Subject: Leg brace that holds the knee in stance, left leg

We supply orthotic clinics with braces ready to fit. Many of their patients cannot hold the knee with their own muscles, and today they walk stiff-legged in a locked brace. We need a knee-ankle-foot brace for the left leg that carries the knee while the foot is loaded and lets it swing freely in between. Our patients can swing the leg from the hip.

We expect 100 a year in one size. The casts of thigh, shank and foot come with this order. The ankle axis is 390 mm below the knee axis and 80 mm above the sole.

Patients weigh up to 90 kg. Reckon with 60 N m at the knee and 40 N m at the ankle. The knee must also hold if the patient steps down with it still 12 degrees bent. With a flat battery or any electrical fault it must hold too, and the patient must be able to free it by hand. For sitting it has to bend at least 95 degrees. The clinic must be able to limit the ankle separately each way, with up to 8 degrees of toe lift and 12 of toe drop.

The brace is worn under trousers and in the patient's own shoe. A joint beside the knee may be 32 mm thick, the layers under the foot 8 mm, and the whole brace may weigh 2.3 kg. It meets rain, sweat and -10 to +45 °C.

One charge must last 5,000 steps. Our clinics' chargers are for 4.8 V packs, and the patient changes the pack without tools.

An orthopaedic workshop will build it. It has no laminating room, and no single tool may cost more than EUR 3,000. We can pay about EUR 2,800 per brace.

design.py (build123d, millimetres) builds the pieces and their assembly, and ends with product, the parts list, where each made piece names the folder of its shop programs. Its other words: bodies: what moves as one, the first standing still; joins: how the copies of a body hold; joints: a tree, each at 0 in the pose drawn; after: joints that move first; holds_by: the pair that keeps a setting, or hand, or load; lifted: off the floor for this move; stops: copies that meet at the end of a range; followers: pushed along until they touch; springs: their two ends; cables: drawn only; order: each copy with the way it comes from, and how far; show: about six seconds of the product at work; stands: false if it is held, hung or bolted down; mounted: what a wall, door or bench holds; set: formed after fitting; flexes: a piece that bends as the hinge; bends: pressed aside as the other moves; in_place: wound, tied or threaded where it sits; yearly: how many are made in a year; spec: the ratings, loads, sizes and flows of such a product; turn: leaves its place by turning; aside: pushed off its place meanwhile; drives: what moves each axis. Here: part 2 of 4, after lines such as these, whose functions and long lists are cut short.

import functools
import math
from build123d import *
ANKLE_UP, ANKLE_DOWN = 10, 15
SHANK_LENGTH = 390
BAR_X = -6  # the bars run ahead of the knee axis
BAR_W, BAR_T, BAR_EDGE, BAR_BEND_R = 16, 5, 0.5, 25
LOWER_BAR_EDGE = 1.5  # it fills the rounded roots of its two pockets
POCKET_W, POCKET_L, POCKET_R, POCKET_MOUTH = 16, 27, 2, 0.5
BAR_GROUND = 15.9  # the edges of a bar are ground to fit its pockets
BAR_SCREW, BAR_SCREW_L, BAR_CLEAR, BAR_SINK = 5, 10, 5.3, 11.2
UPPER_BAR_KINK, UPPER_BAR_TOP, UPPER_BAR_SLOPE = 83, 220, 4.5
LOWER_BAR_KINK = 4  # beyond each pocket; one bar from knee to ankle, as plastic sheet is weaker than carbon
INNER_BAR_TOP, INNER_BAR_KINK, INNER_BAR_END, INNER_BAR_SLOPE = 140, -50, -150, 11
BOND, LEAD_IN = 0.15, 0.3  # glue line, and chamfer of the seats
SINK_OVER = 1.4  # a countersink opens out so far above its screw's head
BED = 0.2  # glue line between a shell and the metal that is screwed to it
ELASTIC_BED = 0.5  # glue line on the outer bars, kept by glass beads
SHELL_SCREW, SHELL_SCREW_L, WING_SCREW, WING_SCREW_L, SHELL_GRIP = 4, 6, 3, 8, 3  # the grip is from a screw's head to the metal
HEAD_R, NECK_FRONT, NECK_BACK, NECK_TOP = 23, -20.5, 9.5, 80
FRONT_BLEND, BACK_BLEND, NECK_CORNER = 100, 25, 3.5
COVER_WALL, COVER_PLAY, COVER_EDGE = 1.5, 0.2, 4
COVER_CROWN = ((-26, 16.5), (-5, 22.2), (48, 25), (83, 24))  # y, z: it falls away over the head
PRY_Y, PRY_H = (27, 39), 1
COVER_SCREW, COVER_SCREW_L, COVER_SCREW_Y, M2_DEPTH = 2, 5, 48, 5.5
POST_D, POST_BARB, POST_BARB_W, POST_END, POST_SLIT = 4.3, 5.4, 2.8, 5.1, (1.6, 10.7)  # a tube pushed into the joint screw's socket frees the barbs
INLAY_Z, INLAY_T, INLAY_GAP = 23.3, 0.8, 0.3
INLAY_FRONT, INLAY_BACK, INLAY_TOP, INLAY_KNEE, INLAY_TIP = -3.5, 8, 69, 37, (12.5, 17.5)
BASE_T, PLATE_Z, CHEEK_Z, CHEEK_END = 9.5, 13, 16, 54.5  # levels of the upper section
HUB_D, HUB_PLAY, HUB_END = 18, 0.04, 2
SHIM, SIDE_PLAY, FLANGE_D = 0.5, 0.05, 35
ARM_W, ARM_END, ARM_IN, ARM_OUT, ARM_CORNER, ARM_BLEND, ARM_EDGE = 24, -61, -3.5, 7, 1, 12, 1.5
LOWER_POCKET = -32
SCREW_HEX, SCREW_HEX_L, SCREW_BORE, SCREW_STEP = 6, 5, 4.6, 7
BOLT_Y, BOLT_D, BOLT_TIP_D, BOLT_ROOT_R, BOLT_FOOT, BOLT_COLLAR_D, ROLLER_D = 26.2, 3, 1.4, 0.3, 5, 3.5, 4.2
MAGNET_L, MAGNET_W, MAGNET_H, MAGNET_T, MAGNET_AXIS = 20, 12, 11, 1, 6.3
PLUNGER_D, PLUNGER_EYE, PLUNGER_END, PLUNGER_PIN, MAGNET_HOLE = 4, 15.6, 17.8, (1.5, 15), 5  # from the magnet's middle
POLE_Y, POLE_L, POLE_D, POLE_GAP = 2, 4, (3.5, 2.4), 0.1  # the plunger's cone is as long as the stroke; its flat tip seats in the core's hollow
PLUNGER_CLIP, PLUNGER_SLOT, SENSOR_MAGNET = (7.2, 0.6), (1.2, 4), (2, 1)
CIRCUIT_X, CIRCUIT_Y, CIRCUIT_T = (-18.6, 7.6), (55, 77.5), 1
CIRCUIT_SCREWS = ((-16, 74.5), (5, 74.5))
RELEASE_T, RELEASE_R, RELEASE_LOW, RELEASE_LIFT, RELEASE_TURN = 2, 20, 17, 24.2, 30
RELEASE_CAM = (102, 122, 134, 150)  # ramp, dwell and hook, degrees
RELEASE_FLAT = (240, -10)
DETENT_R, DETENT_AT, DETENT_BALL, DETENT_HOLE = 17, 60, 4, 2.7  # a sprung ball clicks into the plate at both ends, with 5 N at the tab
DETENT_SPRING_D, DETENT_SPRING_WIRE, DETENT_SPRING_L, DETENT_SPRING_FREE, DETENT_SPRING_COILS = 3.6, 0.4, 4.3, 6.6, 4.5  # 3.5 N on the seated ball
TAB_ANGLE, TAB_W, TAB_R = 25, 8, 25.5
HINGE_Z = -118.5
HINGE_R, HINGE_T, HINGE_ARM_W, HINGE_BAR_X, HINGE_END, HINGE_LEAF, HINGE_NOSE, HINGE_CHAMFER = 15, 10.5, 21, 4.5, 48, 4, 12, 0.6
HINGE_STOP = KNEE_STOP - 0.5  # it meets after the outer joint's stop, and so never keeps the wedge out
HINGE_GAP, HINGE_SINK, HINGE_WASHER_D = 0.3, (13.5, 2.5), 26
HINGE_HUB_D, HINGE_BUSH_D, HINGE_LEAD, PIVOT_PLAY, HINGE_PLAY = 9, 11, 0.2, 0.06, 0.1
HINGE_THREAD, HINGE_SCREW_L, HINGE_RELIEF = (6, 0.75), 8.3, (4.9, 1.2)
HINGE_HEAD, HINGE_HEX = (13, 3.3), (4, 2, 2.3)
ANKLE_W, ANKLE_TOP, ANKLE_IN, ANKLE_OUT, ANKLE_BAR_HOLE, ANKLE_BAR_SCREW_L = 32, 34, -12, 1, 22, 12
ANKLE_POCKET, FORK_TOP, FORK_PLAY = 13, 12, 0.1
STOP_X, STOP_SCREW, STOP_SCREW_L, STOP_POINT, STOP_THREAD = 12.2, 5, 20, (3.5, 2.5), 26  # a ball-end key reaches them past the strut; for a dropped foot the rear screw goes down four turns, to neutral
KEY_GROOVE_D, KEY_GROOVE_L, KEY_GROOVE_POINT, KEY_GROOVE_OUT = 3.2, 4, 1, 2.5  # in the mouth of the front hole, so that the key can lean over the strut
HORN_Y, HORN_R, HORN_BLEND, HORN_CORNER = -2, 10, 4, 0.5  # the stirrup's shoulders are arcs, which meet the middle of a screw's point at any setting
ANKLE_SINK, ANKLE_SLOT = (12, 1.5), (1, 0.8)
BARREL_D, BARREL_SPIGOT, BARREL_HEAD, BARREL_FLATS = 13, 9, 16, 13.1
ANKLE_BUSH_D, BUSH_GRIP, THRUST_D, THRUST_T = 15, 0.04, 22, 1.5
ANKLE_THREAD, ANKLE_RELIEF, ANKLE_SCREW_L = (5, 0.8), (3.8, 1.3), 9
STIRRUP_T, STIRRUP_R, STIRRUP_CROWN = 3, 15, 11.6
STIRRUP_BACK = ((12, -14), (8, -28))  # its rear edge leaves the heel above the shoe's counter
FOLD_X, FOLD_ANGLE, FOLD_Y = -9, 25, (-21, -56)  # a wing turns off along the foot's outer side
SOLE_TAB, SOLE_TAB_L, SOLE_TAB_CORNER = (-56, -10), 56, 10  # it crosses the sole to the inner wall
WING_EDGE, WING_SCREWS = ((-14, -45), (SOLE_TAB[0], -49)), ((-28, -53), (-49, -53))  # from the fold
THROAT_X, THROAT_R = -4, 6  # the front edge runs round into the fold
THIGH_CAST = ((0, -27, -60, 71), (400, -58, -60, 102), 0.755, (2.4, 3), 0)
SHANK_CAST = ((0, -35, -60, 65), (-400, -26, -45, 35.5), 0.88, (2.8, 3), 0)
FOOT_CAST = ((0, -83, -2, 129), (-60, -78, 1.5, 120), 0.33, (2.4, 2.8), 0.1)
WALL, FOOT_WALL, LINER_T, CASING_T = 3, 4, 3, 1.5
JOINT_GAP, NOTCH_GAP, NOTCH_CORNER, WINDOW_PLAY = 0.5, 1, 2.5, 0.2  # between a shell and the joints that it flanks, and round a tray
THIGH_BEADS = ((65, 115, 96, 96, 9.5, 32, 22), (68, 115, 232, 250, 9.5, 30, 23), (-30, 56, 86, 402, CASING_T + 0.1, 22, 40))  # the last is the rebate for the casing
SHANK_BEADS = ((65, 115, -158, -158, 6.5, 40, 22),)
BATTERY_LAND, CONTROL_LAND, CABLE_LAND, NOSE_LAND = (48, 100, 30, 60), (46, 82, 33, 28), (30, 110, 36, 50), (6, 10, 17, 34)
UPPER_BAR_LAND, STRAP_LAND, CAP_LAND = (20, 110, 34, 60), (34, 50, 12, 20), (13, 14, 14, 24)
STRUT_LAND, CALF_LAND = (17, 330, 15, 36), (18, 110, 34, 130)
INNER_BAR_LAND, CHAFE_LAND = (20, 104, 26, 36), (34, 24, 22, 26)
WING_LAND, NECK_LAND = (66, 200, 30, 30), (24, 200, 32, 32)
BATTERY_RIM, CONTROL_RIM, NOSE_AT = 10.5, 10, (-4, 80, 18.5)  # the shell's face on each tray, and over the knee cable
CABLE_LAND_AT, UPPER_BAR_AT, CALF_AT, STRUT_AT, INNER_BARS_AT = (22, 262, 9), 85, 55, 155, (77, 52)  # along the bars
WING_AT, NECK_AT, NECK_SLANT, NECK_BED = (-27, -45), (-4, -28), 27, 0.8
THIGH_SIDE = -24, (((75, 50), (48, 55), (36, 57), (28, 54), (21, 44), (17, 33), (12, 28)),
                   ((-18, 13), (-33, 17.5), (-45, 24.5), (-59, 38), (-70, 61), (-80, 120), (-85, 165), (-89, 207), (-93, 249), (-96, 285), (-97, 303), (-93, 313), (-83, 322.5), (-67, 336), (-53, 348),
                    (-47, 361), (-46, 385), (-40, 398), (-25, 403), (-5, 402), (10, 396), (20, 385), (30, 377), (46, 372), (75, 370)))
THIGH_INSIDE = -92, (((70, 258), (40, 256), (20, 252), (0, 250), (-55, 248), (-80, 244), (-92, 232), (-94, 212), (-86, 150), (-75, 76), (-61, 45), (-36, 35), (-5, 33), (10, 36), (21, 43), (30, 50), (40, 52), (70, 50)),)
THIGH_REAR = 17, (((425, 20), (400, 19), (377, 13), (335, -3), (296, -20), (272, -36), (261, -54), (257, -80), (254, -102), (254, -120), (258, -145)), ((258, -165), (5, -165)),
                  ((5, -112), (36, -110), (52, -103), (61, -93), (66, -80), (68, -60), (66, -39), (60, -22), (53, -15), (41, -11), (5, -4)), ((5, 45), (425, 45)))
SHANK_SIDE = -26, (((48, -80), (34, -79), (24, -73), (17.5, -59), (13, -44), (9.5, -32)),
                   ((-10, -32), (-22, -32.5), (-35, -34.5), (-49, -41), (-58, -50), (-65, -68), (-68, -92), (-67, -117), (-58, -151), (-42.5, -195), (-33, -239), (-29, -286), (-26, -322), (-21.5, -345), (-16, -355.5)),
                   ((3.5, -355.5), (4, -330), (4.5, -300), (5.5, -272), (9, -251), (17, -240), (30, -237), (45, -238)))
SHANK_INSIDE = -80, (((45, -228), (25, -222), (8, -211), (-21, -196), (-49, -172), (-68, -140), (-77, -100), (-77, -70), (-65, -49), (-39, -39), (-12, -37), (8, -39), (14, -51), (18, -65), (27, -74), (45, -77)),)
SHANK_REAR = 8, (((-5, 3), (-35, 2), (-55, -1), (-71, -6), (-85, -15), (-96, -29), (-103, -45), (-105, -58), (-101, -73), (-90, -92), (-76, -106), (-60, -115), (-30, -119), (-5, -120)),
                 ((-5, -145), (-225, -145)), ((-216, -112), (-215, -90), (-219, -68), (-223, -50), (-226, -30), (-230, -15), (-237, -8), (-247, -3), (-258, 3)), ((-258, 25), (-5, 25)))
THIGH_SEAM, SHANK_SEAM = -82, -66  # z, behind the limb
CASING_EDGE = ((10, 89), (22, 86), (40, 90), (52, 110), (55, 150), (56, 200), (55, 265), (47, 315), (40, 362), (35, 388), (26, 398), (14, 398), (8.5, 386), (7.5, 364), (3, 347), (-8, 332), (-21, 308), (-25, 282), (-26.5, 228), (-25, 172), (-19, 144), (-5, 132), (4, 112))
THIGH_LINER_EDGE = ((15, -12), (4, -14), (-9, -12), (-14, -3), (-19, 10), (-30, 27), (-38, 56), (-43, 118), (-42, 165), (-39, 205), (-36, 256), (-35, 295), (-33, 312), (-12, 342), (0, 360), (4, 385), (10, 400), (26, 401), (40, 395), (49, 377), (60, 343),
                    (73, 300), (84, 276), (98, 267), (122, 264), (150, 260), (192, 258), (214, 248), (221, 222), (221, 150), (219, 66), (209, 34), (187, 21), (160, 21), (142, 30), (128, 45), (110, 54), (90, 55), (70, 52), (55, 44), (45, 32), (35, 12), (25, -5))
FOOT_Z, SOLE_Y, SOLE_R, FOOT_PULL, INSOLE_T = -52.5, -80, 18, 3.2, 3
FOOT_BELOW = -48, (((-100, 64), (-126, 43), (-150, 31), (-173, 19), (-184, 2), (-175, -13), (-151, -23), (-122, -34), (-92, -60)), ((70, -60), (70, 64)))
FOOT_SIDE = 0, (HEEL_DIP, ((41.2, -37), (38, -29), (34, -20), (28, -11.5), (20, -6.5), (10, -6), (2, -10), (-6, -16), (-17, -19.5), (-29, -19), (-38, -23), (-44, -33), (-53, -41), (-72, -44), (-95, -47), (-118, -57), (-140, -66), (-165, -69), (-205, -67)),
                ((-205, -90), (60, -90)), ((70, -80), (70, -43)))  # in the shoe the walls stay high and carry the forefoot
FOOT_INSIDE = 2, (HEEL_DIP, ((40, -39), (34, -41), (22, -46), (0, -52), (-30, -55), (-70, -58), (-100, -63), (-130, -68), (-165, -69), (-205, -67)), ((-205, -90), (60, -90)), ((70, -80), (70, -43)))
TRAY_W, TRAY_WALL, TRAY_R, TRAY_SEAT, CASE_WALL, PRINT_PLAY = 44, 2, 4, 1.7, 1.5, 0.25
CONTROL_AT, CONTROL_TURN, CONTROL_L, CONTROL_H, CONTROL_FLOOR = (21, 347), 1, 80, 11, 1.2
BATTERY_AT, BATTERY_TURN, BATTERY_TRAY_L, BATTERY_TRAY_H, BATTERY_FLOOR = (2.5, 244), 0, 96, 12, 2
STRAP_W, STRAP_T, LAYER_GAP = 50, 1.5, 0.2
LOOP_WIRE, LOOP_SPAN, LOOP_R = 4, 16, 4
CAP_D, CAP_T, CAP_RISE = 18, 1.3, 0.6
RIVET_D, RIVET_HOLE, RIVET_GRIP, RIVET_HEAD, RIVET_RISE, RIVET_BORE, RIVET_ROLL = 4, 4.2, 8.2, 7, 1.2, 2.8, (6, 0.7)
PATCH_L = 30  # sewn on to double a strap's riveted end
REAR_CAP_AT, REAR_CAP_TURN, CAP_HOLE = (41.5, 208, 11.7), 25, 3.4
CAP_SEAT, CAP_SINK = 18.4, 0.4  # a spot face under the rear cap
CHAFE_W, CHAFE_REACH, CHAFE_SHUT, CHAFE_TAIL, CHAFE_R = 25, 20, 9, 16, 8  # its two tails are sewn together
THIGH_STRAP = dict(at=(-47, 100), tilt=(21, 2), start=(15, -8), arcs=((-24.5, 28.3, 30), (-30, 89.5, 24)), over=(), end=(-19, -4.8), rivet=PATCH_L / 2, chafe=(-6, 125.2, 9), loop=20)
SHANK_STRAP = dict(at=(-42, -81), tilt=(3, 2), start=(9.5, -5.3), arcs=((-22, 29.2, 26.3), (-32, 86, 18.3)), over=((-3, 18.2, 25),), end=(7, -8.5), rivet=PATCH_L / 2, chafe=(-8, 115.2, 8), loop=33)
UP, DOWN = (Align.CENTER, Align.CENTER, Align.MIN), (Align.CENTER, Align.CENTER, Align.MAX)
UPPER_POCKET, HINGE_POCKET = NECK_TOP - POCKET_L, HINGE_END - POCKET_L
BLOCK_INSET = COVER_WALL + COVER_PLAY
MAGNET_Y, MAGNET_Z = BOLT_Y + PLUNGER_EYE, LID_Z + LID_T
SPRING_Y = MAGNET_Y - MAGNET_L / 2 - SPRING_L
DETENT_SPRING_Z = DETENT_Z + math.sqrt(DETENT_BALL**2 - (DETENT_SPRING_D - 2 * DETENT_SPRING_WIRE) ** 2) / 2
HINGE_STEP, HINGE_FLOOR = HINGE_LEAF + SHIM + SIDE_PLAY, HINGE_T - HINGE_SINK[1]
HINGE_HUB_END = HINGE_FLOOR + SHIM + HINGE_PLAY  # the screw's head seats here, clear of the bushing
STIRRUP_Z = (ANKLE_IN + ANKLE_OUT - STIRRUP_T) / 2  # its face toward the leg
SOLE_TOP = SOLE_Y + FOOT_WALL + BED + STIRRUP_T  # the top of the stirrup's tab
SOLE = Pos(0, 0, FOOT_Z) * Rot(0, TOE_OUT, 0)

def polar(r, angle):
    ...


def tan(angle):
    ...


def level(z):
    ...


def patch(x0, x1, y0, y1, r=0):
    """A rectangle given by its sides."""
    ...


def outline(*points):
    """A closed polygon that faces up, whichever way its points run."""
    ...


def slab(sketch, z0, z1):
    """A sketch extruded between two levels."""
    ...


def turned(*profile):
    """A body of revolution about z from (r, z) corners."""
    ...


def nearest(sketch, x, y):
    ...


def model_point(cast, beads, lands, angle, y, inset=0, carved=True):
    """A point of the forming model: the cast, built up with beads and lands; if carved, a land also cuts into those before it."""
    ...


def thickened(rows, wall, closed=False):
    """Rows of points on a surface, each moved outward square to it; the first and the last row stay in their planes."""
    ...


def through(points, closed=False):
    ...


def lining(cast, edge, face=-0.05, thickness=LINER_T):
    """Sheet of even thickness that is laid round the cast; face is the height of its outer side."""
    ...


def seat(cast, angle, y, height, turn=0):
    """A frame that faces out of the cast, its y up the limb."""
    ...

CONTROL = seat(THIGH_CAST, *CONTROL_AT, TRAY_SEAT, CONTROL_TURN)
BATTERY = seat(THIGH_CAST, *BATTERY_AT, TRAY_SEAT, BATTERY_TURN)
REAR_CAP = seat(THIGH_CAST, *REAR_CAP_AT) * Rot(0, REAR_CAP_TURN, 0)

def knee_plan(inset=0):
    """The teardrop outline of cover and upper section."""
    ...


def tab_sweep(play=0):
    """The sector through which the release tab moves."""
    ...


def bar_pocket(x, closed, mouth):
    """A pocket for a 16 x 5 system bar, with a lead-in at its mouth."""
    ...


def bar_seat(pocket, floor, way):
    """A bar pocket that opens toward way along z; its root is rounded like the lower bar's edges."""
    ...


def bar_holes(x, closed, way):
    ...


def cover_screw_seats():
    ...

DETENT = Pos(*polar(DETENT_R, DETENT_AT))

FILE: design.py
def release_plan():
    ramp, dwell, hook, root = RELEASE_CAM
    with BuildSketch() as plan:
        with BuildLine():
            CenterArc((0, 0), RELEASE_R, RELEASE_FLAT[1], ramp - RELEASE_FLAT[1])
            Line(polar(RELEASE_R, ramp), polar(RELEASE_LIFT, dwell))
            CenterArc((0, 0), RELEASE_LIFT, dwell, hook - dwell)
            RadiusArc(polar(RELEASE_LIFT, hook), polar(RELEASE_LOW, root), 9)
            CenterArc((0, 0), RELEASE_LOW, root, RELEASE_FLAT[0] - root)
            Line(polar(RELEASE_LOW, RELEASE_FLAT[0]), polar(RELEASE_R, RELEASE_FLAT[1]))
        make_face()
        with Locations(polar(DETENT_R, DETENT_AT), polar(DETENT_R, DETENT_AT + RELEASE_TURN)):
            Circle(DETENT_HOLE / 2, mode=Mode.SUBTRACT)
        add(patch(10, TAB_R, -TAB_W / 2, TAB_W / 2, 1).rotate(Axis.Z, TAB_ANGLE))
        Circle(POST_BARB / 2 + 0.15, mode=Mode.SUBTRACT)
    return plan.sketch


def make_release_plate():
    with BuildPart() as plate:
        add(slab(release_plan(), 0, RELEASE_T))
    return plate.part


def make_detent_ball():
    with BuildPart() as ball:
        Sphere(DETENT_BALL / 2)
    return ball.part


def make_detent_spring():
    with BuildPart() as spring:
        Cylinder(DETENT_SPRING_D / 2, DETENT_SPRING_L, align=UP)
        Hole(DETENT_SPRING_D / 2 - DETENT_SPRING_WIRE)
    return spring.part


def cover_body(inset):
    """The cover's outside, or with its wall as inset the room under it."""
    brow, *crown = [(y, z - inset) for y, z in COVER_CROWN]
    with BuildPart() as body:
        with BuildSketch(Plane.YZ):
            with BuildLine():
                arc = ThreePointArc(*crown)
                TangentArc(crown[0], brow, tangent=-(arc % 0))
                Polyline(brow, (brow[0], BASE_T - inset), (crown[-1][0], BASE_T - inset), crown[-1])
            make_face()
        extrude(amount=2 * HEAD_R, both=True)
        add(slab(knee_plan(inset), 0, 30), mode=Mode.INTERSECT)
        top = [edge for face in body.faces() if face.normal_at().Z > 0.5 for edge in face.edges()]
        fillet([edge for edge in top if top.count(edge) == 1], min(COVER_EDGE, NECK_CORNER - 0.1) - inset)
    return body.part


def inlay_plan(gap=0, back=INLAY_BACK):
    front, top = INLAY_FRONT - gap, INLAY_TOP + gap
    tip = (INLAY_TIP[0] + gap, INLAY_TIP[1] - 2 * gap)
    with BuildSketch() as plan:
        with BuildLine():
            Polyline((back, INLAY_KNEE), (back, top), (front, top), (front, INLAY_KNEE))
            ThreePointArc((front, INLAY_KNEE), (front + 4, INLAY_KNEE - 10.5 - gap), tip)
            RadiusArc(tip, (back, INLAY_KNEE), 45) if back == INLAY_BACK else Polyline(tip, (back, tip[1]), (back, INLAY_KNEE))
        make_face()
        fillet(nearest(plan, front, top), 2 + gap)
    return plan.sketch


@functools.cache
def make_knee_cover():
    plate_top, boss, well = PLATE_Z + RELEASE_T, 6, (DETENT_BALL + 0.3) / 2
    with BuildPart() as cover:
        add(cover_body(0))
        add(cover_body(COVER_WALL), mode=Mode.SUBTRACT)
        add(slab(inlay_plan(1.5, NECK_BACK + 8), INLAY_Z - 1, 30) & cover_body(0.7))  # keeps the wall under the inlay
        add(slab(inlay_plan(INLAY_GAP, NECK_BACK + 8), INLAY_Z, 30), mode=Mode.SUBTRACT)
        add(turned((0, POST_END), (POST_D / 2 - 0.4, POST_END), (POST_BARB / 2, SCREW_STEP - 0.5), (POST_BARB / 2, SCREW_STEP - 0.1), (0, SCREW_STEP - 0.1)) & Box(POST_BARB + 1, POST_BARB_W, 30, mode=Mode.PRIVATE))
        add(turned((0, POST_END), (POST_D / 2 - 0.4, POST_END), (POST_D / 2, POST_END + 0.7), (POST_D / 2, PLATE_Z), (POST_BARB / 2, PLATE_Z), (POST_BARB / 2, plate_top + 1), (0, plate_top + 1)))
        add(turned((0, plate_top + 0.3), (boss, plate_top + 0.3), (boss, 30), (0, 30)) & cover_body(0.7))  # keeps the release plate down
        add(turned((0, plate_top + 0.3), (well + 1.4, plate_top + 0.3), (well + 1.4, 30), (0, 30)).moved(DETENT) & cover_body(0.7))
        with Locations(DETENT * Pos(0, 0, DETENT_SPRING_Z + DETENT_SPRING_L)):  # well for the detent's spring and ball
            Cylinder(well, DETENT_SPRING_L + DETENT_BALL, align=DOWN, mode=Mode.SUBTRACT)
        with Locations((0, 0, POST_END)):
            Box(POST_SLIT[0], 3 * boss, POST_SLIT[1], align=UP, mode=Mode.SUBTRACT)
        add(slab(tab_sweep() & patch(12, 40, -40, 40), BASE_T, PLATE_Z + RELEASE_T + 0.3), mode=Mode.SUBTRACT)  # the tab's slot opens to the rim
        add(slab(patch(BAR_X - 3.5, BAR_X + 3.5, NECK_TOP - 3, NECK_TOP + 1), BASE_T, PLATE_Z + CIRCUIT_T + 2.8), mode=Mode.SUBTRACT)  # way of the knee cable
        add(slab(patch(0, HEAD_R, *PRY_Y), BASE_T, BASE_T + PRY_H), mode=Mode.SUBTRACT)  # notch for prying it off
        with Locations(*cover_screw_seats()):
            with Locations((0, 0, -0.5)):
                Cylinder(2.8, BLOCK_INSET - 0.5, align=DOWN)
            CounterSinkHole(1.1, 2.25, depth=3, counter_sink_angle=90)
    return cover.part


def make_inlay():
    with BuildPart() as inlay:
        add(slab(inlay_plan(), 0, INLAY_T))
    return inlay.part


def circuit_plan():
    with BuildSketch() as plan:
        add(patch(*CIRCUIT_X, *CIRCUIT_Y, 1.5))
        with Locations(*CIRCUIT_SCREWS):
            Circle(1.1, mode=Mode.SUBTRACT)
    return plan.sketch


def make_joint_circuit():
    with BuildPart() as board:
        add(slab(circuit_plan(), 0, CIRCUIT_T))
    return board.part


POLE = Location((0, POLE_Y, MAGNET_AXIS), (-90, 0, 0))


def make_magnet_frame():
    """Open-frame pull solenoid, switched on; the plunger leaves along -y."""
    with BuildPart() as frame:
        Box(MAGNET_W, MAGNET_L, MAGNET_T, align=UP)
        with Locations((0, MAGNET_HOLE), (0, -MAGNET_HOLE)):
            Hole(COVER_SCREW / 2)
        with Locations(*[(0, way * (MAGNET_L - MAGNET_T) / 2) for way in (-1, 1)]):
            Box(MAGNET_W, MAGNET_T, MAGNET_H, align=UP)
        with Locations(Location((0, MAGNET_L / 2, MAGNET_AXIS), (90, 0, 0))):
            Cylinder(PLUNGER_D / 2, MAGNET_L / 2 - POLE_Y - POLE_GAP, align=UP)
            Cylinder(PLUNGER_PIN[0] / 2 + 0.1, MAGNET_L, align=UP, mode=Mode.SUBTRACT)
        with Locations(POLE):
            Cone(*(size / 2 + POLE_GAP for size in POLE_D), POLE_L, align=UP, mode=Mode.SUBTRACT)
        with Locations(Location((0, -MAGNET_L / 2, MAGNET_AXIS), (90, 0, 0))):
            Cylinder(PLUNGER_D / 2 + 0.1, 4 * MAGNET_T, mode=Mode.SUBTRACT)
    return frame.part


def make_magnet_coil():
    inside, across = MAGNET_L - 2 * MAGNET_T, 2 * (MAGNET_H - MAGNET_AXIS)
    with BuildPart() as coil:
        with Locations(Location((0, 0, MAGNET_AXIS), (90, 0, 0))):
            Cylinder(across / 2 - 0.4, inside)
            with Locations((0, 0, 0.5 - inside / 2), (0, 0, inside / 2 - 0.5)):
                Box(MAGNET_W - 0.5, across, 1)
            Cylinder(PLUNGER_D / 2 + 0.1, inside, mode=Mode.SUBTRACT)
    return coil.part


def make_magnet_plunger():
    with BuildPart() as plunger:
        with Locations(POLE):
            Cylinder(PLUNGER_D / 2, POLE_Y + PLUNGER_END, align=DOWN)
            Cone(*(size / 2 for size in POLE_D), POLE_L, align=UP)
            Cylinder(PLUNGER_PIN[0] / 2, PLUNGER_PIN[1] - POLE_Y, align=UP)
        with Locations(Location((0, SPRING_Y - MAGNET_Y, MAGNET_AXIS), (90, 0, 0))):
            Cylinder(PLUNGER_CLIP[0] / 2, PLUNGER_CLIP[1], align=UP)  # the lock spring's seat
        with Locations(Location((0, -PLUNGER_END, MAGNET_AXIS), (90, 0, 0))):
            Box(PLUNGER_D, *PLUNGER_SLOT, align=DOWN, mode=Mode.SUBTRACT)
        with Locations((0, -PLUNGER_EYE)):
            Hole(BOLT_TIP_D / 2 + 0.05)  # the bolt's tip is a cross pin in this eye
    return plunger.part


# ---------------------------------------------------------------- inner hinge
def hinge_arm(way):
    with BuildSketch() as plan:
        Circle(HINGE_R)
        add(patch(HINGE_BAR_X - HINGE_ARM_W / 2, HINGE_BAR_X + HINGE_ARM_W / 2, 0 if way > 0 else HINGE_NOSE, way * HINGE_END))
        fillet(plan.vertices().group_by(Axis.Y)[0 if way < 0 else -1], 1.5)
        fillet(nearest(plan, HINGE_BAR_X - HINGE_ARM_W / 2, way * HINGE_R), 6)
        if way < 0:
            fillet(nearest(plan, math.sqrt(HINGE_R**2 - HINGE_NOSE**2), HINGE_NOSE), 1.5)
    return plan.sketch


def hinge_relief(way):
    """Where the other half lies; on the upper half its edge is the shoulder that the lower half's nose meets."""
    with BuildSketch() as room:
        Circle(HINGE_R + HINGE_GAP)
        add(patch(-30, 30, -30, HINGE_NOSE).rotate(Axis.Z, -HINGE_STOP) if way > 0 else patch(-30, 30, -HINGE_NOSE, 30))
        if way > 0:
            fillet(nearest(room, HINGE_R - 2, HINGE_NOSE - 1), 1.3)
    return room.sketch


def hinge_half(way, z0, z1):
    with BuildPart() as half:
        add(slab(hinge_arm(way), 0, HINGE_T))
        chamfer(half.edges().group_by(Axis.Z)[-1], HINGE_CHAMFER)
        add(slab(hinge_relief(way), z0, z1), mode=Mode.SUBTRACT)
        add(slab(bar_pocket(HINGE_BAR_X, way * HINGE_POCKET, way * HINGE_END), HINGE_T - BAR_T, HINGE_T), mode=Mode.SUBTRACT)
        with Locations(*bar_holes(HINGE_BAR_X, way * HINGE_POCKET, way)):
            Hole(BAR_SCREW / 2)
    return half.part


def make_hinge_upper():
    with BuildPart() as half:
        add(hinge_half(1, HINGE_LEAF, HINGE_T))
        r = (HINGE_HUB_D - PIVOT_PLAY) / 2
        add(turned((0, HINGE_LEAF), (r, HINGE_LEAF), (r, HINGE_HUB_END - LEAD_IN), (r - LEAD_IN, HINGE_HUB_END), (0, HINGE_HUB_END)))
        Hole(HINGE_THREAD[0] / 2)
    return half.part


def make_hinge_lower():
    with BuildPart() as half:
        add(hinge_half(-1, 0, HINGE_STEP))
        with Locations((0, 0, HINGE_T)):
            CounterBoreHole(HINGE_BUSH_D / 2, HINGE_SINK[0] / 2, HINGE_SINK[1])
            CounterSinkHole(HINGE_SINK[0] / 2, HINGE_SINK[0] / 2 + HINGE_CHAMFER, depth=HINGE_SINK[1], counter_sink_angle=90)
        with Locations((0, 0, HINGE_FLOOR)):
            CounterSinkHole(HINGE_BUSH_D / 2, HINGE_BUSH_D / 2 + HINGE_LEAD, counter_sink_angle=90)
    return half.part


def hinge_bushing_profile():
    end, r, flange = HINGE_STEP + 0.1, (HINGE_BUSH_D + BUSH_GRIP) / 2, HINGE_SINK[0] / 2 - 0.15
    return [(r - LEAD_IN, end), (r, end + LEAD_IN), (r, HINGE_FLOOR), (flange, HINGE_FLOOR), (flange, HINGE_FLOOR + SHIM)]


def make_hinge_bushing():
    """The screw's head runs on its flange; with the washer between the leaves, that takes the tilt."""
    profile = hinge_bushing_profile()
    with BuildPart() as bushing:
        add(turned((HINGE_HUB_D / 2, profile[0][1]), *profile, (HINGE_HUB_D / 2, profile[-1][1])))
    return bushing.part


def make_hinge_washer():
    with BuildPart() as washer:
        Cylinder(HINGE_WASHER_D / 2, SHIM, align=UP)
        Hole(HINGE_HUB_D / 2 + 0.15)
    return washer.part


def screw_profile(d, length, relief, head_d):
    """Thread and relief of a turned screw, from the tip up; the head seats on z = 0."""
    neck, run = relief
    return [(d / 2 - 0.5, -length), (d / 2, 0.5 - length), (d / 2, -run), (neck / 2, -run), (neck / 2, 0), (head_d / 2, 0)]


HINGE_SCREW_SHANK = screw_profile(HINGE_THREAD[0], HINGE_SCREW_L, HINGE_RELIEF, HINGE_HEAD[0])
HINGE_SCREW_DOME = [(HINGE_HEAD[0] / 2, HINGE_HEAD[1] - 1.8), (5, HINGE_HEAD[1] - 0.6), (3, HINGE_HEAD[1])]


def make_hinge_screw():
    top = HINGE_HEAD[1]
    with BuildPart() as screw:
        add(turned((0, -HINGE_SCREW_L), *HINGE_SCREW_SHANK[:-1], (0, 0)))
        with BuildSketch(Plane.XZ):
            with BuildLine():
                ThreePointArc(*HINGE_SCREW_DOME)
                Polyline(HINGE_SCREW_DOME[-1], (0, top), (0, 0), HINGE_SCREW_SHANK[-1], HINGE_SCREW_DOME[0])
            make_face()
        revolve(axis=Axis.Z)
        with Locations((0, 0, top)):
            Cylinder(HINGE_HEX[0] / 2, HINGE_HEX[2], align=DOWN, mode=Mode.SUBTRACT)
        with BuildSketch(level(top)):
            RegularPolygon(HINGE_HEX[0] / 2 + 0.02, 6, major_radius=False)
        extrude(amount=-HINGE_HEX[1], mode=Mode.SUBTRACT)
    return screw.part


# ---------------------------------------------------------------- ankle
def ankle_plan():
    with BuildSketch() as plan:
        Circle(ANKLE_W / 2)
        add(patch(-ANKLE_W / 2, ANKLE_W / 2, 0, ANKLE_TOP))
        fillet(plan.vertices().group_by(Axis.Y)[-1], 1.5)
    return plan.sketch


THRUST_IN, THRUST_OUT = STIRRUP_Z - THRUST_T, STIRRUP_Z + STIRRUP_T + THRUST_T
FORK_IN, FORK_OUT = THRUST_IN - FORK_PLAY, THRUST_OUT + FORK_PLAY
BARREL_L = FORK_OUT - ANKLE_IN - ANKLE_SINK[1] + 0.1  # its shoulder seats on the outer cheek before its head does, so the screw cannot pinch the fork
SPIGOT_L = ANKLE_OUT - ANKLE_SINK[1] - FORK_OUT - 0.2
STOP_Z = STIRRUP_Z + STIRRUP_T / 2
STOP_SEATS = [Plane((way * STOP_X, Vector(STOP_X, HORN_Y).rotate(Axis.Z, angle).Y + HORN_R + STOP_SCREW_L, STOP_Z), z_dir=(0, 1, 0)).location for way, angle in ((-1, ANKLE_UP), (1, ANKLE_DOWN))]
KEY_GROOVE = Plane((-STOP_X, ANKLE_TOP, STOP_Z + KEY_GROOVE_OUT), z_dir=(0, -1, 0)).location
ANKLE_CHAMFER = 0.8


def barrel_recess():
    """Keys the barrel nut by the flats of its head."""
    return patch(-BARREL_HEAD / 2 - 0.5, BARREL_HEAD / 2 + 0.5, -BARREL_FLATS / 2 - 0.1, BARREL_FLATS / 2 + 0.1, 4)


def make_ankle_head():
    with BuildPart() as head:
        add(slab(ankle_plan(), ANKLE_IN, ANKLE_OUT))
        chamfer(head.edges().group_by(Axis.Z)[-1], ANKLE_CHAMFER)
        add(slab(patch(-ANKLE_W, ANKLE_W, -ANKLE_W, FORK_TOP), FORK_IN, FORK_OUT), mode=Mode.SUBTRACT)
        add(bar_seat(bar_pocket(0, ANKLE_POCKET, ANKLE_TOP), ANKLE_IN + BAR_T, -1), mode=Mode.SUBTRACT)
        add(slab(barrel_recess(), ANKLE_IN, ANKLE_IN + ANKLE_SINK[1]), mode=Mode.SUBTRACT)
        with Locations((0, 0, ANKLE_OUT)):
            CounterBoreHole(BARREL_SPIGOT / 2, ANKLE_SINK[0] / 2, ANKLE_SINK[1])
        with Locations((0, 0, FORK_OUT)):
            Cylinder(BARREL_D / 2, FORK_OUT - ANKLE_IN, align=DOWN, mode=Mode.SUBTRACT)
        with Locations((0, ANKLE_BAR_HOLE)):
            Hole(BAR_SCREW / 2)
        with Locations(*[Plane((way * STOP_X, ANKLE_TOP, STOP_Z), z_dir=(0, 1, 0)) for way in (-1, 1)]):
            CounterBoreHole(STOP_SCREW / 2, STOP_SCREW / 2 + 0.1, ANKLE_TOP - STOP_THREAD, depth=ANKLE_TOP - FORK_TOP)
        with Locations(KEY_GROOVE):
            add(turned((0, 0), (KEY_GROOVE_D / 2, 0), (KEY_GROOVE_D / 2, KEY_GROOVE_L), (0, KEY_GROOVE_L + KEY_GROOVE_POINT)), mode=Mode.SUBTRACT)
    return head.part


SLOTTED_R = ANKLE_SINK[0] / 2 - 0.15

SLOTTED_HEAD = [(SLOTTED_R, ANKLE_SINK[1] - 0.3), (SLOTTED_R - 0.3, ANKLE_SINK[1])]
ANKLE_SCREW_SHANK = screw_profile(ANKLE_THREAD[0], ANKLE_SCREW_L, ANKLE_RELIEF, 2 * SLOTTED_R)
BARREL_END, BARREL_TOP = -BARREL_L - SPIGOT_L, ANKLE_SINK[1] - 0.1
JOURNAL_R, SPIGOT_R = (BARREL_D - PIVOT_PLAY) / 2, (BARREL_SPIGOT - HUB_PLAY) / 2
BARREL_SHANK = [(SPIGOT_R - LEAD_IN, BARREL_END), (SPIGOT_R, BARREL_END + LEAD_IN), (SPIGOT_R, -BARREL_L), (JOURNAL_R - LEAD_IN, -BARREL_L), (JOURNAL_R, LEAD_IN - BARREL_L), (JOURNAL_R, 0), (BARREL_HEAD / 2, 0)]


def make_ankle_screw():
    with BuildPart() as screw:
        add(turned((0, -ANKLE_SCREW_L), *ANKLE_SCREW_SHANK, *SLOTTED_HEAD, (0, ANKLE_SINK[1])))
        with Locations((0, 0, ANKLE_SINK[1])):
            Box(ANKLE_W, *ANKLE_SLOT, align=DOWN, mode=Mode.SUBTRACT)
    return screw.part


def make_barrel_nut():
    """The ankle's pivot, carried by both cheeks of the fork and clamped to the outer one."""
    with BuildPart() as nut:
        add(turned((0, BARREL_END), *BARREL_SHANK, (BARREL_HEAD / 2, BARREL_TOP), (0, BARREL_TOP)))
        Box(2 * BARREL_HEAD, BARREL_FLATS, ANKLE_W, mode=Mode.INTERSECT)
        Hole(ANKLE_THREAD[0] / 2)
    return nut.part


def ankle_bushing_profile():
    r, seat_z = (ANKLE_BUSH_D + BUSH_GRIP) / 2, STIRRUP_Z + STIRRUP_T
    return [(r - LEAD_IN, THRUST_IN), (r, THRUST_IN + LEAD_IN), (r, seat_z), (THRUST_D / 2, seat_z), (THRUST_D / 2, THRUST_OUT)]


def make_ankle_bushing():
    """Greased bronze, as long as the fork is wide: 40 N m on a stop press it with 42 MPa. Its flange and the washer on its far end run on the cheeks."""
    with BuildPart() as bushing:
        add(turned((BARREL_D / 2, THRUST_IN), *ankle_bushing_profile(), (BARREL_D / 2, THRUST_OUT)))
    return bushing.part


def make_ankle_washer():
    with BuildPart() as washer:
        Cylinder(THRUST_D / 2, THRUST_T, align=UP)
        Hole(ANKLE_BUSH_D / 2)
    return washer.part


FOLD = Pos(FOLD_X, 0, STIRRUP_Z + STIRRUP_T + STIRRUP_R)
WING = FOLD * Rot(0, FOLD_ANGLE, 0) * Pos(0, 0, -STIRRUP_R - STIRRUP_T)
FOLD_TOP, TAB_BEND_Y = FOLD_Y[0] + THROAT_R, SOLE_TOP + STIRRUP_R
STIRRUP_SCREWS = [*[WING * Pos(x, y, STIRRUP_T + SHELL_GRIP) for x, y in WING_SCREWS], WING * Location((sum(SOLE_TAB) / 2, SOLE_TOP - STIRRUP_T - SHELL_GRIP, 8 - SOLE_TAB_L), (90, 0, 0))]


def tongue_head():
    """The eye and both shoulders."""
    with BuildSketch() as plan:
        Circle(STIRRUP_CROWN)
        with Locations((-STOP_X, HORN_Y), (STOP_X, HORN_Y)):
            Circle(HORN_R)
        add(patch(-ANKLE_W / 2, ANKLE_W / 2, 0, ANKLE_W), mode=Mode.INTERSECT)
        corners = [v for v in plan.vertices() if v.Y > 1]
        fillet([v for v in corners if abs(v.X) < STOP_X], HORN_BLEND)
        fillet([nearest(plan, way * ANKLE_W / 2, HORN_R) for way in (-1, 1)], HORN_CORNER)
    return plan.sketch


def throat():
    """The hollow between the front shoulder and the fold."""
    half = ANKLE_W / 2
    with BuildSketch() as hollow:
        add(outline((-half, 0), (THROAT_X, FOLD_Y[0]), (-ANKLE_W, FOLD_Y[0])))
        fillet(nearest(hollow, THROAT_X, FOLD_Y[0]), THROAT_R)
    return hollow.sketch


def tongue_plan():
    """The stirrup's flat part: 40 N m put 420 MPa in its eye, and 370 at the root of a shoulder."""
    half = ANKLE_W / 2
    with BuildSketch() as plan:
        add(outline((FOLD_X, FOLD_TOP), (FOLD_X, FOLD_Y[1]), *STIRRUP_BACK[::-1], (half, 0), (-half, 0)))
        add(throat(), mode=Mode.SUBTRACT)
        add(tongue_head())
    return plan.sketch


def tab_blend():
    """What is cut away behind the tab: one arc leads from the fold's lower edge into the tab's rear edge."""
    return patch(SOLE_TAB[1], ANKLE_W, FOLD_Y[1], 2 * SOLE_Y, -SOLE_TAB[1])


def wing_plan():
    """The wing, down to where it turns under the sole."""
    with BuildSketch() as plan:
        add(outline((0, FOLD_Y[0]), *WING_EDGE, (SOLE_TAB[0], TAB_BEND_Y), (0, TAB_BEND_Y)))
        fillet(nearest(plan, *WING_EDGE[1]), 3)
        fillet(nearest(plan, *WING_EDGE[0]), 10)
        add(tab_blend(), mode=Mode.SUBTRACT)
    return plan.sketch


def sole_tab():
    """The wing's turn under the foot."""
    y, z, r = TAB_BEND_Y, -STIRRUP_R, STIRRUP_R + STIRRUP_T
    with BuildPart() as tab:
        with BuildSketch(Plane.YZ.offset(SOLE_TAB[0])):
            with Locations((y, z)):
                Circle(r)
            add(patch(y - r, y, z, z + r), mode=Mode.INTERSECT)
            add(patch(y - r, y, -SOLE_TAB_L, z))
            add(patch(SOLE_TOP, 0, -SOLE_TAB_L - 2 * STIRRUP_R, 0, STIRRUP_R), mode=Mode.SUBTRACT)
        extrude(amount=-SOLE_TAB[0])
        add(slab(tab_blend(), -SOLE_TAB_L, STIRRUP_T), mode=Mode.SUBTRACT)
        fillet(tab.edges().filter_by(Axis.Y).group_by(Axis.Z)[0], SOLE_TAB_CORNER)
    return tab.part


def make_stirrup():
    with BuildPart() as stirrup:
        add(slab(tongue_plan(), STIRRUP_Z, STIRRUP_Z + STIRRUP_T))
        with BuildSketch(Plane.YZ.offset(FOLD_X)):
            add(patch(FOLD_TOP, FOLD_Y[1], STIRRUP_Z, STIRRUP_Z + STIRRUP_T))
        revolve(axis=Axis(FOLD.position, (0, 1, 0)), revolution_arc=FOLD_ANGLE)
        add(slab(throat(), ANKLE_IN, ANKLE_OUT), mode=Mode.SUBTRACT)
        add([slab(wing_plan(), 0, STIRRUP_T).moved(WING), sole_tab().moved(WING)])
        with Locations((0, 0, STIRRUP_Z + STIRRUP_T)):
            CounterSinkHole(ANKLE_BUSH_D / 2, ANKLE_BUSH_D / 2 + LEAD_IN, depth=STIRRUP_T, counter_sink_angle=90)
        with Locations(*STIRRUP_SCREWS):
            Cylinder(SHELL_SCREW / 2, SHELL_SCREW_L + 1, align=DOWN, mode=Mode.SUBTRACT)
    return stirrup.part


# ---------------------------------------------------------------- bars: centre line as (y, z), and the face that each screw enters by
# One leg is bonded in the shell; the inner bars have tapped holes along it as well
UPPER_BAR = dict(x=BAR_X, line=[(UPPER_POCKET + POCKET_R, BAR_T / 2), (UPPER_BAR_KINK, BAR_T / 2), (UPPER_BAR_TOP, BAR_T / 2 + (UPPER_BAR_TOP - UPPER_BAR_KINK) * tan(UPPER_BAR_SLOPE))],
                 screws=[(y, 0, -1) for _, y in bar_holes(0, UPPER_POCKET, 1)], leg=1, taps=(), edge=BAR_EDGE, bed=ELASTIC_BED)
LOWER_BAR = dict(x=BAR_X, line=[(LOWER_POCKET - POCKET_R, ARM_OUT - BAR_T / 2), (ARM_END - LOWER_BAR_KINK, ARM_OUT - BAR_T / 2), (ANKLE_TOP + LOWER_BAR_KINK - SHANK_LENGTH, ANKLE_IN + BAR_T / 2), (ANKLE_POCKET + POCKET_R - SHANK_LENGTH, ANKLE_IN + BAR_T / 2)],
                 screws=[(y, ARM_OUT, 1) for _, y in bar_holes(0, LOWER_POCKET, -1)] + [(ANKLE_BAR_HOLE - SHANK_LENGTH, ANKLE_IN, -1)], leg=1, taps=(), edge=LOWER_BAR_EDGE, bed=ELASTIC_BED)
INNER_BAR_Z = HINGE_Z - HINGE_T + BAR_T / 2
INNER_UPPER_BAR = dict(x=-HINGE_BAR_X, line=[(HINGE_POCKET + POCKET_R, INNER_BAR_Z), (INNER_BAR_TOP, INNER_BAR_Z)],
                       screws=[(y, HINGE_Z - HINGE_T, -1) for _, y in bar_holes(0, HINGE_POCKET, 1)], leg=0, taps=(45, 100), edge=BAR_EDGE, bed=BED)
INNER_LOWER_BAR = dict(x=-HINGE_BAR_X, line=[(-HINGE_POCKET - POCKET_R, INNER_BAR_Z), (INNER_BAR_KINK, INNER_BAR_Z), (INNER_BAR_END, INNER_BAR_Z + (INNER_BAR_KINK - INNER_BAR_END) * tan(INNER_BAR_SLOPE))],
                       screws=[(y, HINGE_Z - HINGE_T, -1) for _, y in bar_holes(0, -HINGE_POCKET, -1)], leg=1, taps=(22, 84), edge=BAR_EDGE, bed=BED)


def screw_seats(bar):
    return [Plane((bar["x"], y, z), z_dir=(0, 0, way)).location for y, z, way in bar["screws"]]


def bar_line(bar):
    return [Vector(bar["x"], y, z) for y, z in bar["line"]]


def bar_frame(bar):
    """At the start of the leg that lies in the shell: y along it, z away from the wearer."""
    start, end = bar_line(bar)[bar["leg"] :][:2]
    across = (end - start).cross(Vector(0, 0, start.Z - HINGE_Z / 2))
    return Plane(start, x_dir=across, z_dir=across.cross(end - start)).location


def wing_seats(bar):
    """The heads of the screws that hold an inner bar in its wing."""
    return [bar_frame(bar) * Pos(0, along, BAR_T / 2 + SHELL_GRIP) for along in bar["taps"]]


def system_bar(bar):
    points = bar_line(bar)
    with BuildPart() as part:
        with BuildLine():
            FilletPolyline(*points, radius=BAR_BEND_R) if len(points) > 2 else Line(*points)
        with BuildSketch(Plane(points[0], x_dir=(1, 0, 0), z_dir=points[1] - points[0])):
            RectangleRounded(BAR_GROUND, BAR_T, bar["edge"])
        sweep()
        with Locations(*screw_seats(bar)):
            CounterSinkHole(BAR_CLEAR / 2, BAR_SINK / 2, depth=BAR_T + 1, counter_sink_angle=90)
        for along in bar["taps"]:
            with Locations(bar_frame(bar) * Pos(0, along)):
                Cylinder(WING_SCREW / 2, 2 * BAR_T, mode=Mode.SUBTRACT)
    return part.part


def make_upper_bar():
    return system_bar(UPPER_BAR)


def make_lower_bar():
    return system_bar(LOWER_BAR)


def make_inner_upper_bar():
    return system_bar(INNER_UPPER_BAR)


def make_inner_lower_bar():
    return system_bar(INNER_LOWER_BAR)


# ---------------------------------------------------------------- straps
FOLD_R = (LOOP_WIRE + STRAP_T) / 2 + 0.05
CHAFE_T = 2 * STRAP_T + 0.1
CHAFE_WIRE = (-CHAFE_REACH, FOLD_R + STRAP_T / 2)


def strap_plane(strap):
    return Pos(*strap["at"]) * Rot(0, 0, strap["tilt"][0]) * Rot(strap["tilt"][1] - 90, 0, 0)


def chafe_place(strap):
    u, v, turn = strap["chafe"]
    return Pos(u, v) * Rot(0, 0, turn)


def loop_place(strap):
    """The loop's frame: its short side lies in the chafe, along z, and its long side toward -x."""
    return Pos((chafe_place(strap) * Pos(*CHAFE_WIRE)).position) * Rot(0, 0, strap["loop"])


def strap_course(strap):
    """The band's middle line as circles (u, v, radius) that it passes; a positive radius turns left."""
    wire = (loop_place(strap) * Pos(-LOOP_SPAN, 0)).position
    back = [(u, v, r + STRAP_T + LAYER_GAP) for u, v, r in reversed(strap["arcs"])]
    return [(*strap["start"], 0), *[(u, v, -r) for u, v, r in strap["arcs"]], (wire.X, wire.Y, FOLD_R), *back, *strap["over"], (*strap["end"], 0)]


CHAFE_COURSE = [(CHAFE_TAIL, STRAP_T / 2, 0), (*CHAFE_WIRE, -FOLD_R), (-CHAFE_SHUT, CHAFE_T - STRAP_T / 2 + CHAFE_R, CHAFE_R), (CHAFE_TAIL, CHAFE_T - STRAP_T / 2, 0)]


def straights(course):
    """The straight runs between the circles: (start, end, heading)."""
    runs = []
    for (x0, y0, r0), (x1, y1, r1) in zip(course, course[1:]):
        heading = math.degrees(math.atan2(y1 - y0, x1 - x0) - math.asin((r1 - r0) / math.hypot(x1 - x0, y1 - y0)))
        right = Vector(*polar(1, heading - 90))
        runs.append((Vector(x0, y0) + right * r0, Vector(x1, y1) + right * r1, heading))
    return runs


def turns(course):
    """The angle through which the band turns at each circle."""
    runs = straights(course)
    return [(b[2] - a[2]) % math.copysign(360, circle[2]) for a, b, circle in zip(runs, runs[1:], course[1:])]


def band(course, width):
    runs = straights(course)
    with BuildPart() as part:
        with BuildSketch():
            with BuildLine():
                for side in (-STRAP_T / 2, STRAP_T / 2):
                    shift = [Vector(*polar(side, heading - 90)) for *_, heading in runs]
                    for (start, end, _), by in zip(runs, shift):
                        Line(start + by, end + by)
                    for k, ((x, y, r), turn) in enumerate(zip(course[1:], turns(course))):
                        ThreePointArc(runs[k][1] + shift[k], Vector(x, y) + Vector(*polar(r + side, runs[k][2] + turn / 2 - 90)), runs[k + 1][0] + shift[k + 1])
                Line(runs[0][0] - shift[0], runs[0][0] + shift[0])
                Line(runs[-1][1] - shift[-1], runs[-1][1] + shift[-1])
            make_face()
        extrude(amount=width / 2, both=True)
    return part.part


def strap_seat(strap):
    """On the shell under the strap's rivet, z outward."""
    start, _, heading = straights(strap_course(strap))[0]
    along, out = Vector(*polar(1, heading)), Vector(*polar(1, heading + 90))
    return Plane(start + along * strap["rivet"] - out * STRAP_T / 2, x_dir=along, z_dir=out).location


def chafe_seat(strap):
    return chafe_place(strap) * Rot(-90, 0, 0)


def webbing(strap):
    with BuildPart() as part:
        add(band(strap_course(strap), STRAP_W))
        with Locations(strap_seat(strap)):
            Cylinder(RIVET_HOLE / 2, 2 * STRAP_T + 0.1, mode=Mode.SUBTRACT)
    return part.part


def make_thigh_strap():
    return webbing(THIGH_STRAP)


def make_shank_strap():
    return webbing(SHANK_STRAP)


def patch_plan():
    with BuildSketch() as plan:
        Rectangle(PATCH_L, STRAP_W)
        Circle(RIVET_HOLE / 2, mode=Mode.SUBTRACT)
    return plan.sketch


def make_strap_patch():
    with BuildPart() as part:
        add(slab(patch_plan(), 0, STRAP_T))
    return part.part


def make_chafe():
    with BuildPart() as chafe:
        add(band(CHAFE_COURSE, CHAFE_W))
        Cylinder(RIVET_HOLE / 2, 4 * CHAFE_T, rotation=(90, 0, 0), mode=Mode.SUBTRACT)
    return chafe.part


def make_loop():
    """A welded trapezoid of wire; its short side lies in the chafe."""
    short, long = CHAFE_W / 2 + 3, STRAP_W / 2 + 12
    with BuildPart() as loop:
        with BuildLine():
            FilletPolyline((0, 0, 0), (0, 0, short), (-LOOP_SPAN, 0, long), (-LOOP_SPAN, 0, 0), radius=LOOP_R)
        with BuildSketch():
            Circle(LOOP_WIRE / 2)
        sweep()
        mirror(about=Plane.XY)
    return loop.part


CAP_DOME = [(CAP_D / 2, 0.7), (CAP_D / 2 - 2, CAP_T + 0.1), (RIVET_HEAD / 2 + 0.6, CAP_T + CAP_RISE)]


def make_rivet_cap():
    with BuildPart() as cap:
        with BuildSketch(Plane.XZ):
            with BuildLine():
                ThreePointArc(*CAP_DOME)
                Polyline(CAP_DOME[-1], (0, CAP_T + CAP_RISE), (0, 0), (CAP_D / 2, 0), CAP_DOME[0])
            make_face()
        revolve(axis=Axis.Z)
        with Locations((0, 0, CAP_T + CAP_RISE)):
            CounterBoreHole(RIVET_HOLE / 2, RIVET_HEAD / 2 + 0.1, CAP_RISE)
    return cap.part


def strap_seats(strap):
    return [strap_plane(strap) * place for place in (strap_seat(strap), chafe_seat(strap))]


# ---------------------------------------------------------------- shells and liners
def land(place, size):
    return Plane(place), size


def bar_land(bar, along, size):
    return land(bar_frame(bar) * Pos(0, along, BAR_T / 2 + bar["bed"]), size)


def strap_land(strap):
    return land(strap_seats(strap)[0] * Pos(0, 0, -WALL), STRAP_LAND)


def chafe_land(strap):
    return land(strap_seats(strap)[1] * Pos((CHAFE_TAIL - CHAFE_REACH) / 2, 0, -WALL), CHAFE_LAND)


def tray_plan(length):
    return patch(-TRAY_W / 2 - WINDOW_PLAY, TRAY_W / 2 + WINDOW_PLAY, -length / 2 - WINDOW_PLAY, length / 2 + WINDOW_PLAY, TRAY_R + WINDOW_PLAY)


def notch(middle, width, end):
    """Round a joint's arm, in the view from the side."""
    half = width / 2 + NOTCH_GAP
    return patch(middle - half, middle + half, 0, end + math.copysign(NOTCH_GAP, end), NOTCH_CORNER)


def trim_plan(runs):
    """Runs, joined by straight lines: two places are a line, three an arc, and more a smooth curve."""
    with BuildSketch() as plan:
        with BuildLine():
            for run, following in zip(runs, runs[1:] + runs[:1]):
                {2: Line, 3: ThreePointArc}.get(len(run), Spline)(*run)
                Line(run[-1], following[0])
        make_face()
    return plan.sketch


def trim(view, floor, keep, opening=None):
    """One view of the router: what stays, and an opening in it; both are cut down to the floor."""
    return dict(view=view, floor=floor, keep=keep, opening=opening)


def side_trim(edge, opening=None):
    return trim(Plane.XY, edge[0], trim_plan(edge[1]), opening)


def inside_trim(edge, opening=None):
    """Seen from the inner side, so x and y change places."""
    turn = lambda plan: plan and plan.moved(Plane.YX.location)
    return trim(Plane.YX, -edge[0], turn(trim_plan(edge[1])), turn(opening))


def rear_trim(edge, seam, way):
    return trim(Plane.YZ, edge[0], trim_plan(edge[1]) & patch(-500, 500, seam, seam + way * 200))


THIGH_SHELL = dict(
    cast=THIGH_CAST, beads=THIGH_BEADS, angles=(-50, 115), levels=(0, 420), pull=30,
    lands=[land(seat(THIGH_CAST, *CABLE_LAND_AT), CABLE_LAND), land(BATTERY * Pos(0, 0, BATTERY_RIM - WALL), BATTERY_LAND), land(CONTROL * Pos(0, 0, CONTROL_RIM - WALL), CONTROL_LAND),
           bar_land(UPPER_BAR, UPPER_BAR_AT, UPPER_BAR_LAND), land(Pos(*NOSE_AT) * Pos(0, 0, -WALL), NOSE_LAND), strap_land(THIGH_STRAP), land(REAR_CAP * Pos(0, 0, CAP_SINK - WALL), CAP_LAND)],
    trims=[trim(Plane(BATTERY), BATTERY_RIM - 2 * WALL, None, tray_plan(BATTERY_TRAY_L)), trim(Plane(CONTROL), CONTROL_RIM - 2 * WALL, None, tray_plan(CONTROL_L)),
           trim(Plane(REAR_CAP), 0, None, Circle(CAP_SEAT / 2)), side_trim(THIGH_SIDE, knee_plan(-JOINT_GAP)), rear_trim(THIGH_REAR, THIGH_SEAM, 1)],
    holes=[(strap_seats(THIGH_STRAP)[0], RIVET_HOLE), (REAR_CAP, CAP_HOLE)], screws=[])
THIGH_WING = dict(
    cast=THIGH_CAST, beads=THIGH_BEADS, angles=(95, 230), levels=(10, 275), pull=160, lands=[bar_land(INNER_UPPER_BAR, INNER_BARS_AT[0], INNER_BAR_LAND), chafe_land(THIGH_STRAP)],
    trims=[inside_trim(THIGH_INSIDE, notch(-HINGE_BAR_X, HINGE_ARM_W, HINGE_END)), rear_trim(THIGH_REAR, THIGH_SEAM, -1)],
    holes=[(strap_seats(THIGH_STRAP)[1], RIVET_HOLE)], screws=[(place, WING_SCREW) for place in wing_seats(INNER_UPPER_BAR)])
SHANK_SHELL = dict(
    cast=SHANK_CAST, beads=SHANK_BEADS, angles=(-50, 115), levels=(-375, -15), pull=30,
    lands=[bar_land(LOWER_BAR, CALF_AT, CALF_LAND), bar_land(LOWER_BAR, STRUT_AT, STRUT_LAND), strap_land(SHANK_STRAP)],
    trims=[side_trim(SHANK_SIDE, notch(BAR_X, ARM_W - NOTCH_GAP / 2, ARM_END)), rear_trim(SHANK_REAR, SHANK_SEAM, 1)],
    holes=[(strap_seats(SHANK_STRAP)[0], RIVET_HOLE)], screws=[])
SHANK_WING = dict(
    cast=SHANK_CAST, beads=SHANK_BEADS, angles=(90, 230), levels=(-240, -5), pull=165, lands=[bar_land(INNER_LOWER_BAR, INNER_BARS_AT[1], INNER_BAR_LAND), chafe_land(SHANK_STRAP)],
    trims=[inside_trim(SHANK_INSIDE, notch(-HINGE_BAR_X, HINGE_ARM_W, -HINGE_END)), rear_trim(SHANK_REAR, SHANK_SEAM, -1)],
    holes=[(strap_seats(SHANK_STRAP)[1], RIVET_HOLE)], screws=[(place, WING_SCREW) for place in wing_seats(INNER_LOWER_BAR)])
FOOT_SHELL = dict(
    lands=[land(SOLE.inverse() * WING * Pos(*WING_AT, STIRRUP_T + BED), WING_LAND), land(SOLE.inverse() * Pos(*NECK_AT, STIRRUP_Z + STIRRUP_T + NECK_BED) * Rot(0, 0, -NECK_SLANT), NECK_LAND)],
    trims=[side_trim(FOOT_SIDE), inside_trim(FOOT_INSIDE), trim(Plane.XZ, -FOOT_BELOW[0], trim_plan(FOOT_BELOW[1]))],
    holes=[], screws=[(SOLE.inverse() * place, SHELL_SCREW) for place in STIRRUP_SCREWS])


def model_rows(form, step=2.5, rise=5):
    """Level rows of points on the model that a half shell is drawn over."""
    (first, last), (low, high) = form["angles"], form["levels"]
    levels = [low + k * rise for k in range(round((high - low) / rise) + 1)]
    rows = [[model_point(form["cast"], form["beads"], form["lands"], first + k * step, y) for k in range(round((last - first) / step) + 1)] for y in levels]
    rows[0], rows[-1] = ([Vector(point.X, y, point.Z) for point in row] for row, y in ((rows[0], low), (rows[-1], high)))
    return rows


def drawn_sheet(form):
    """The sheet as it lies on its model."""
    rows = model_rows(form)
    return Solid.make_loft([Wire([through(a), Edge.make_line(a[-1], b[-1]), through(b[::-1]), Edge.make_line(b[0], a[0])]) for a, b in zip(rows, thickened(rows, WALL))])


def last_point(angle, turn, up=0):
    """A point of the foot's model: turn runs from 90 on the sole to 0 at the foot of the wall, and up goes on from there."""
    out, down = polar(SOLE_R, turn)
    return model_point(FOOT_CAST, (), FOOT_SHELL["lands"] if angle < 90 else (), angle, SOLE_Y + FOOT_WALL + SOLE_R - down + up, SOLE_R - out, carved=False)


def last_rows(turn=10, ups=range(0, 61, 4), step=2.5):
    """Rings round the foot's model, from the sole up."""
    places = [(angle, 0) for angle in range(90, 0, -turn)] + [(0, up) for up in ups]
    return [[last_point(k * step - 90, *place) for k in range(round(360 / step))] for place in places]


def ringed(rows, ruled=False):
    return Solid.make_loft([Wire([through(row, True)]) for row in rows], ruled)


def routed(sheet, form):
    """A formed sheet, trimmed view by view and drilled."""
    with BuildPart() as shell:
        add(sheet)
        for cut in form["trims"]:
            with BuildSketch(cut["view"].offset(cut["floor"])):
                if cut["keep"]:
                    Rectangle(1000, 1000)
                    add(cut["keep"], mode=Mode.SUBTRACT)
                if cut["opening"]:
                    add(cut["opening"])
            extrude(amount=100, dir=cut["view"].z_dir, mode=Mode.SUBTRACT)
        for place, d in form["holes"]:
            with Locations(place):
                Cylinder(d / 2, 4 * WALL, mode=Mode.SUBTRACT)
        for place, d in form["screws"]:
            with Locations(place * Pos(0, 0, SINK_OVER)):
                CounterSinkHole(d / 2 + 0.2, 1.125 * d + SINK_OVER, depth=3 * WALL, counter_sink_angle=90)
    return shell.solids().sort_by(SortBy.VOLUME)[-1]


@functools.cache
def make_thigh_shell():
    return routed(drawn_sheet(THIGH_SHELL), THIGH_SHELL)


@functools.cache
def make_thigh_wing():
    return routed(drawn_sheet(THIGH_WING), THIGH_WING)


@functools.cache
def make_shank_shell():
    return routed(drawn_sheet(SHANK_SHELL), SHANK_SHELL)


@functools.cache
def make_shank_wing():
    return routed(drawn_sheet(SHANK_WING), SHANK_WING)


@functools.cache
def make_foot_shell():
    inner = last_rows()
    outer = [[point - Vector(0, FOOT_WALL, 0) for point in inner[0]], *thickened(inner, FOOT_WALL, True)[1:-1]]
    outer[-1] = [Vector(point.X, inner[-2][0].Y, point.Z) for point in outer[-1]]
    return routed(ringed(outer) - ringed(inner), FOOT_SHELL)


def insole_plan():
    """Seen from below."""
    with BuildSketch() as plan:
        with BuildLine():
            Spline(*[(point.X, point.Z) for point in (last_point(angle, 80) for angle in range(-90, 270, 10))], periodic=True)
        make_face()
        tab = [(SOLE.inverse() * WING * Pos(x, 0, z)).position for x, z in ((SOLE_TAB[0] - 1, 9), (SOLE_TAB[0] - 1, -SOLE_TAB_L - 1), (SOLE_TAB[1] + 1, -SOLE_TAB_L - 1), (SOLE_TAB[1] + 1, 9))]
        add(outline(*[(corner.X, corner.Z) for corner in tab]), mode=Mode.SUBTRACT)
        fillet([nearest(plan, corner.X, corner.Z) for corner in tab[1:3]], SOLE_TAB_CORNER + 1)
    return plan.sketch


def make_insole():
    """Levels the foot plate round the stirrup's tab."""
    with BuildPart() as insole:
        add(slab(insole_plan(), -INSOLE_T, 0))
    return insole.part


def make_casing():
    """Shuts the hollow for bar, trays and cables toward the wearer."""
    with BuildPart() as casing:
        add(lining(THIGH_CAST, CASING_EDGE, CASING_T, CASING_T))
    return casing.part


def make_thigh_liner():
    with BuildPart() as liner:
        add(lining(THIGH_CAST, THIGH_LINER_EDGE))
    return liner.part
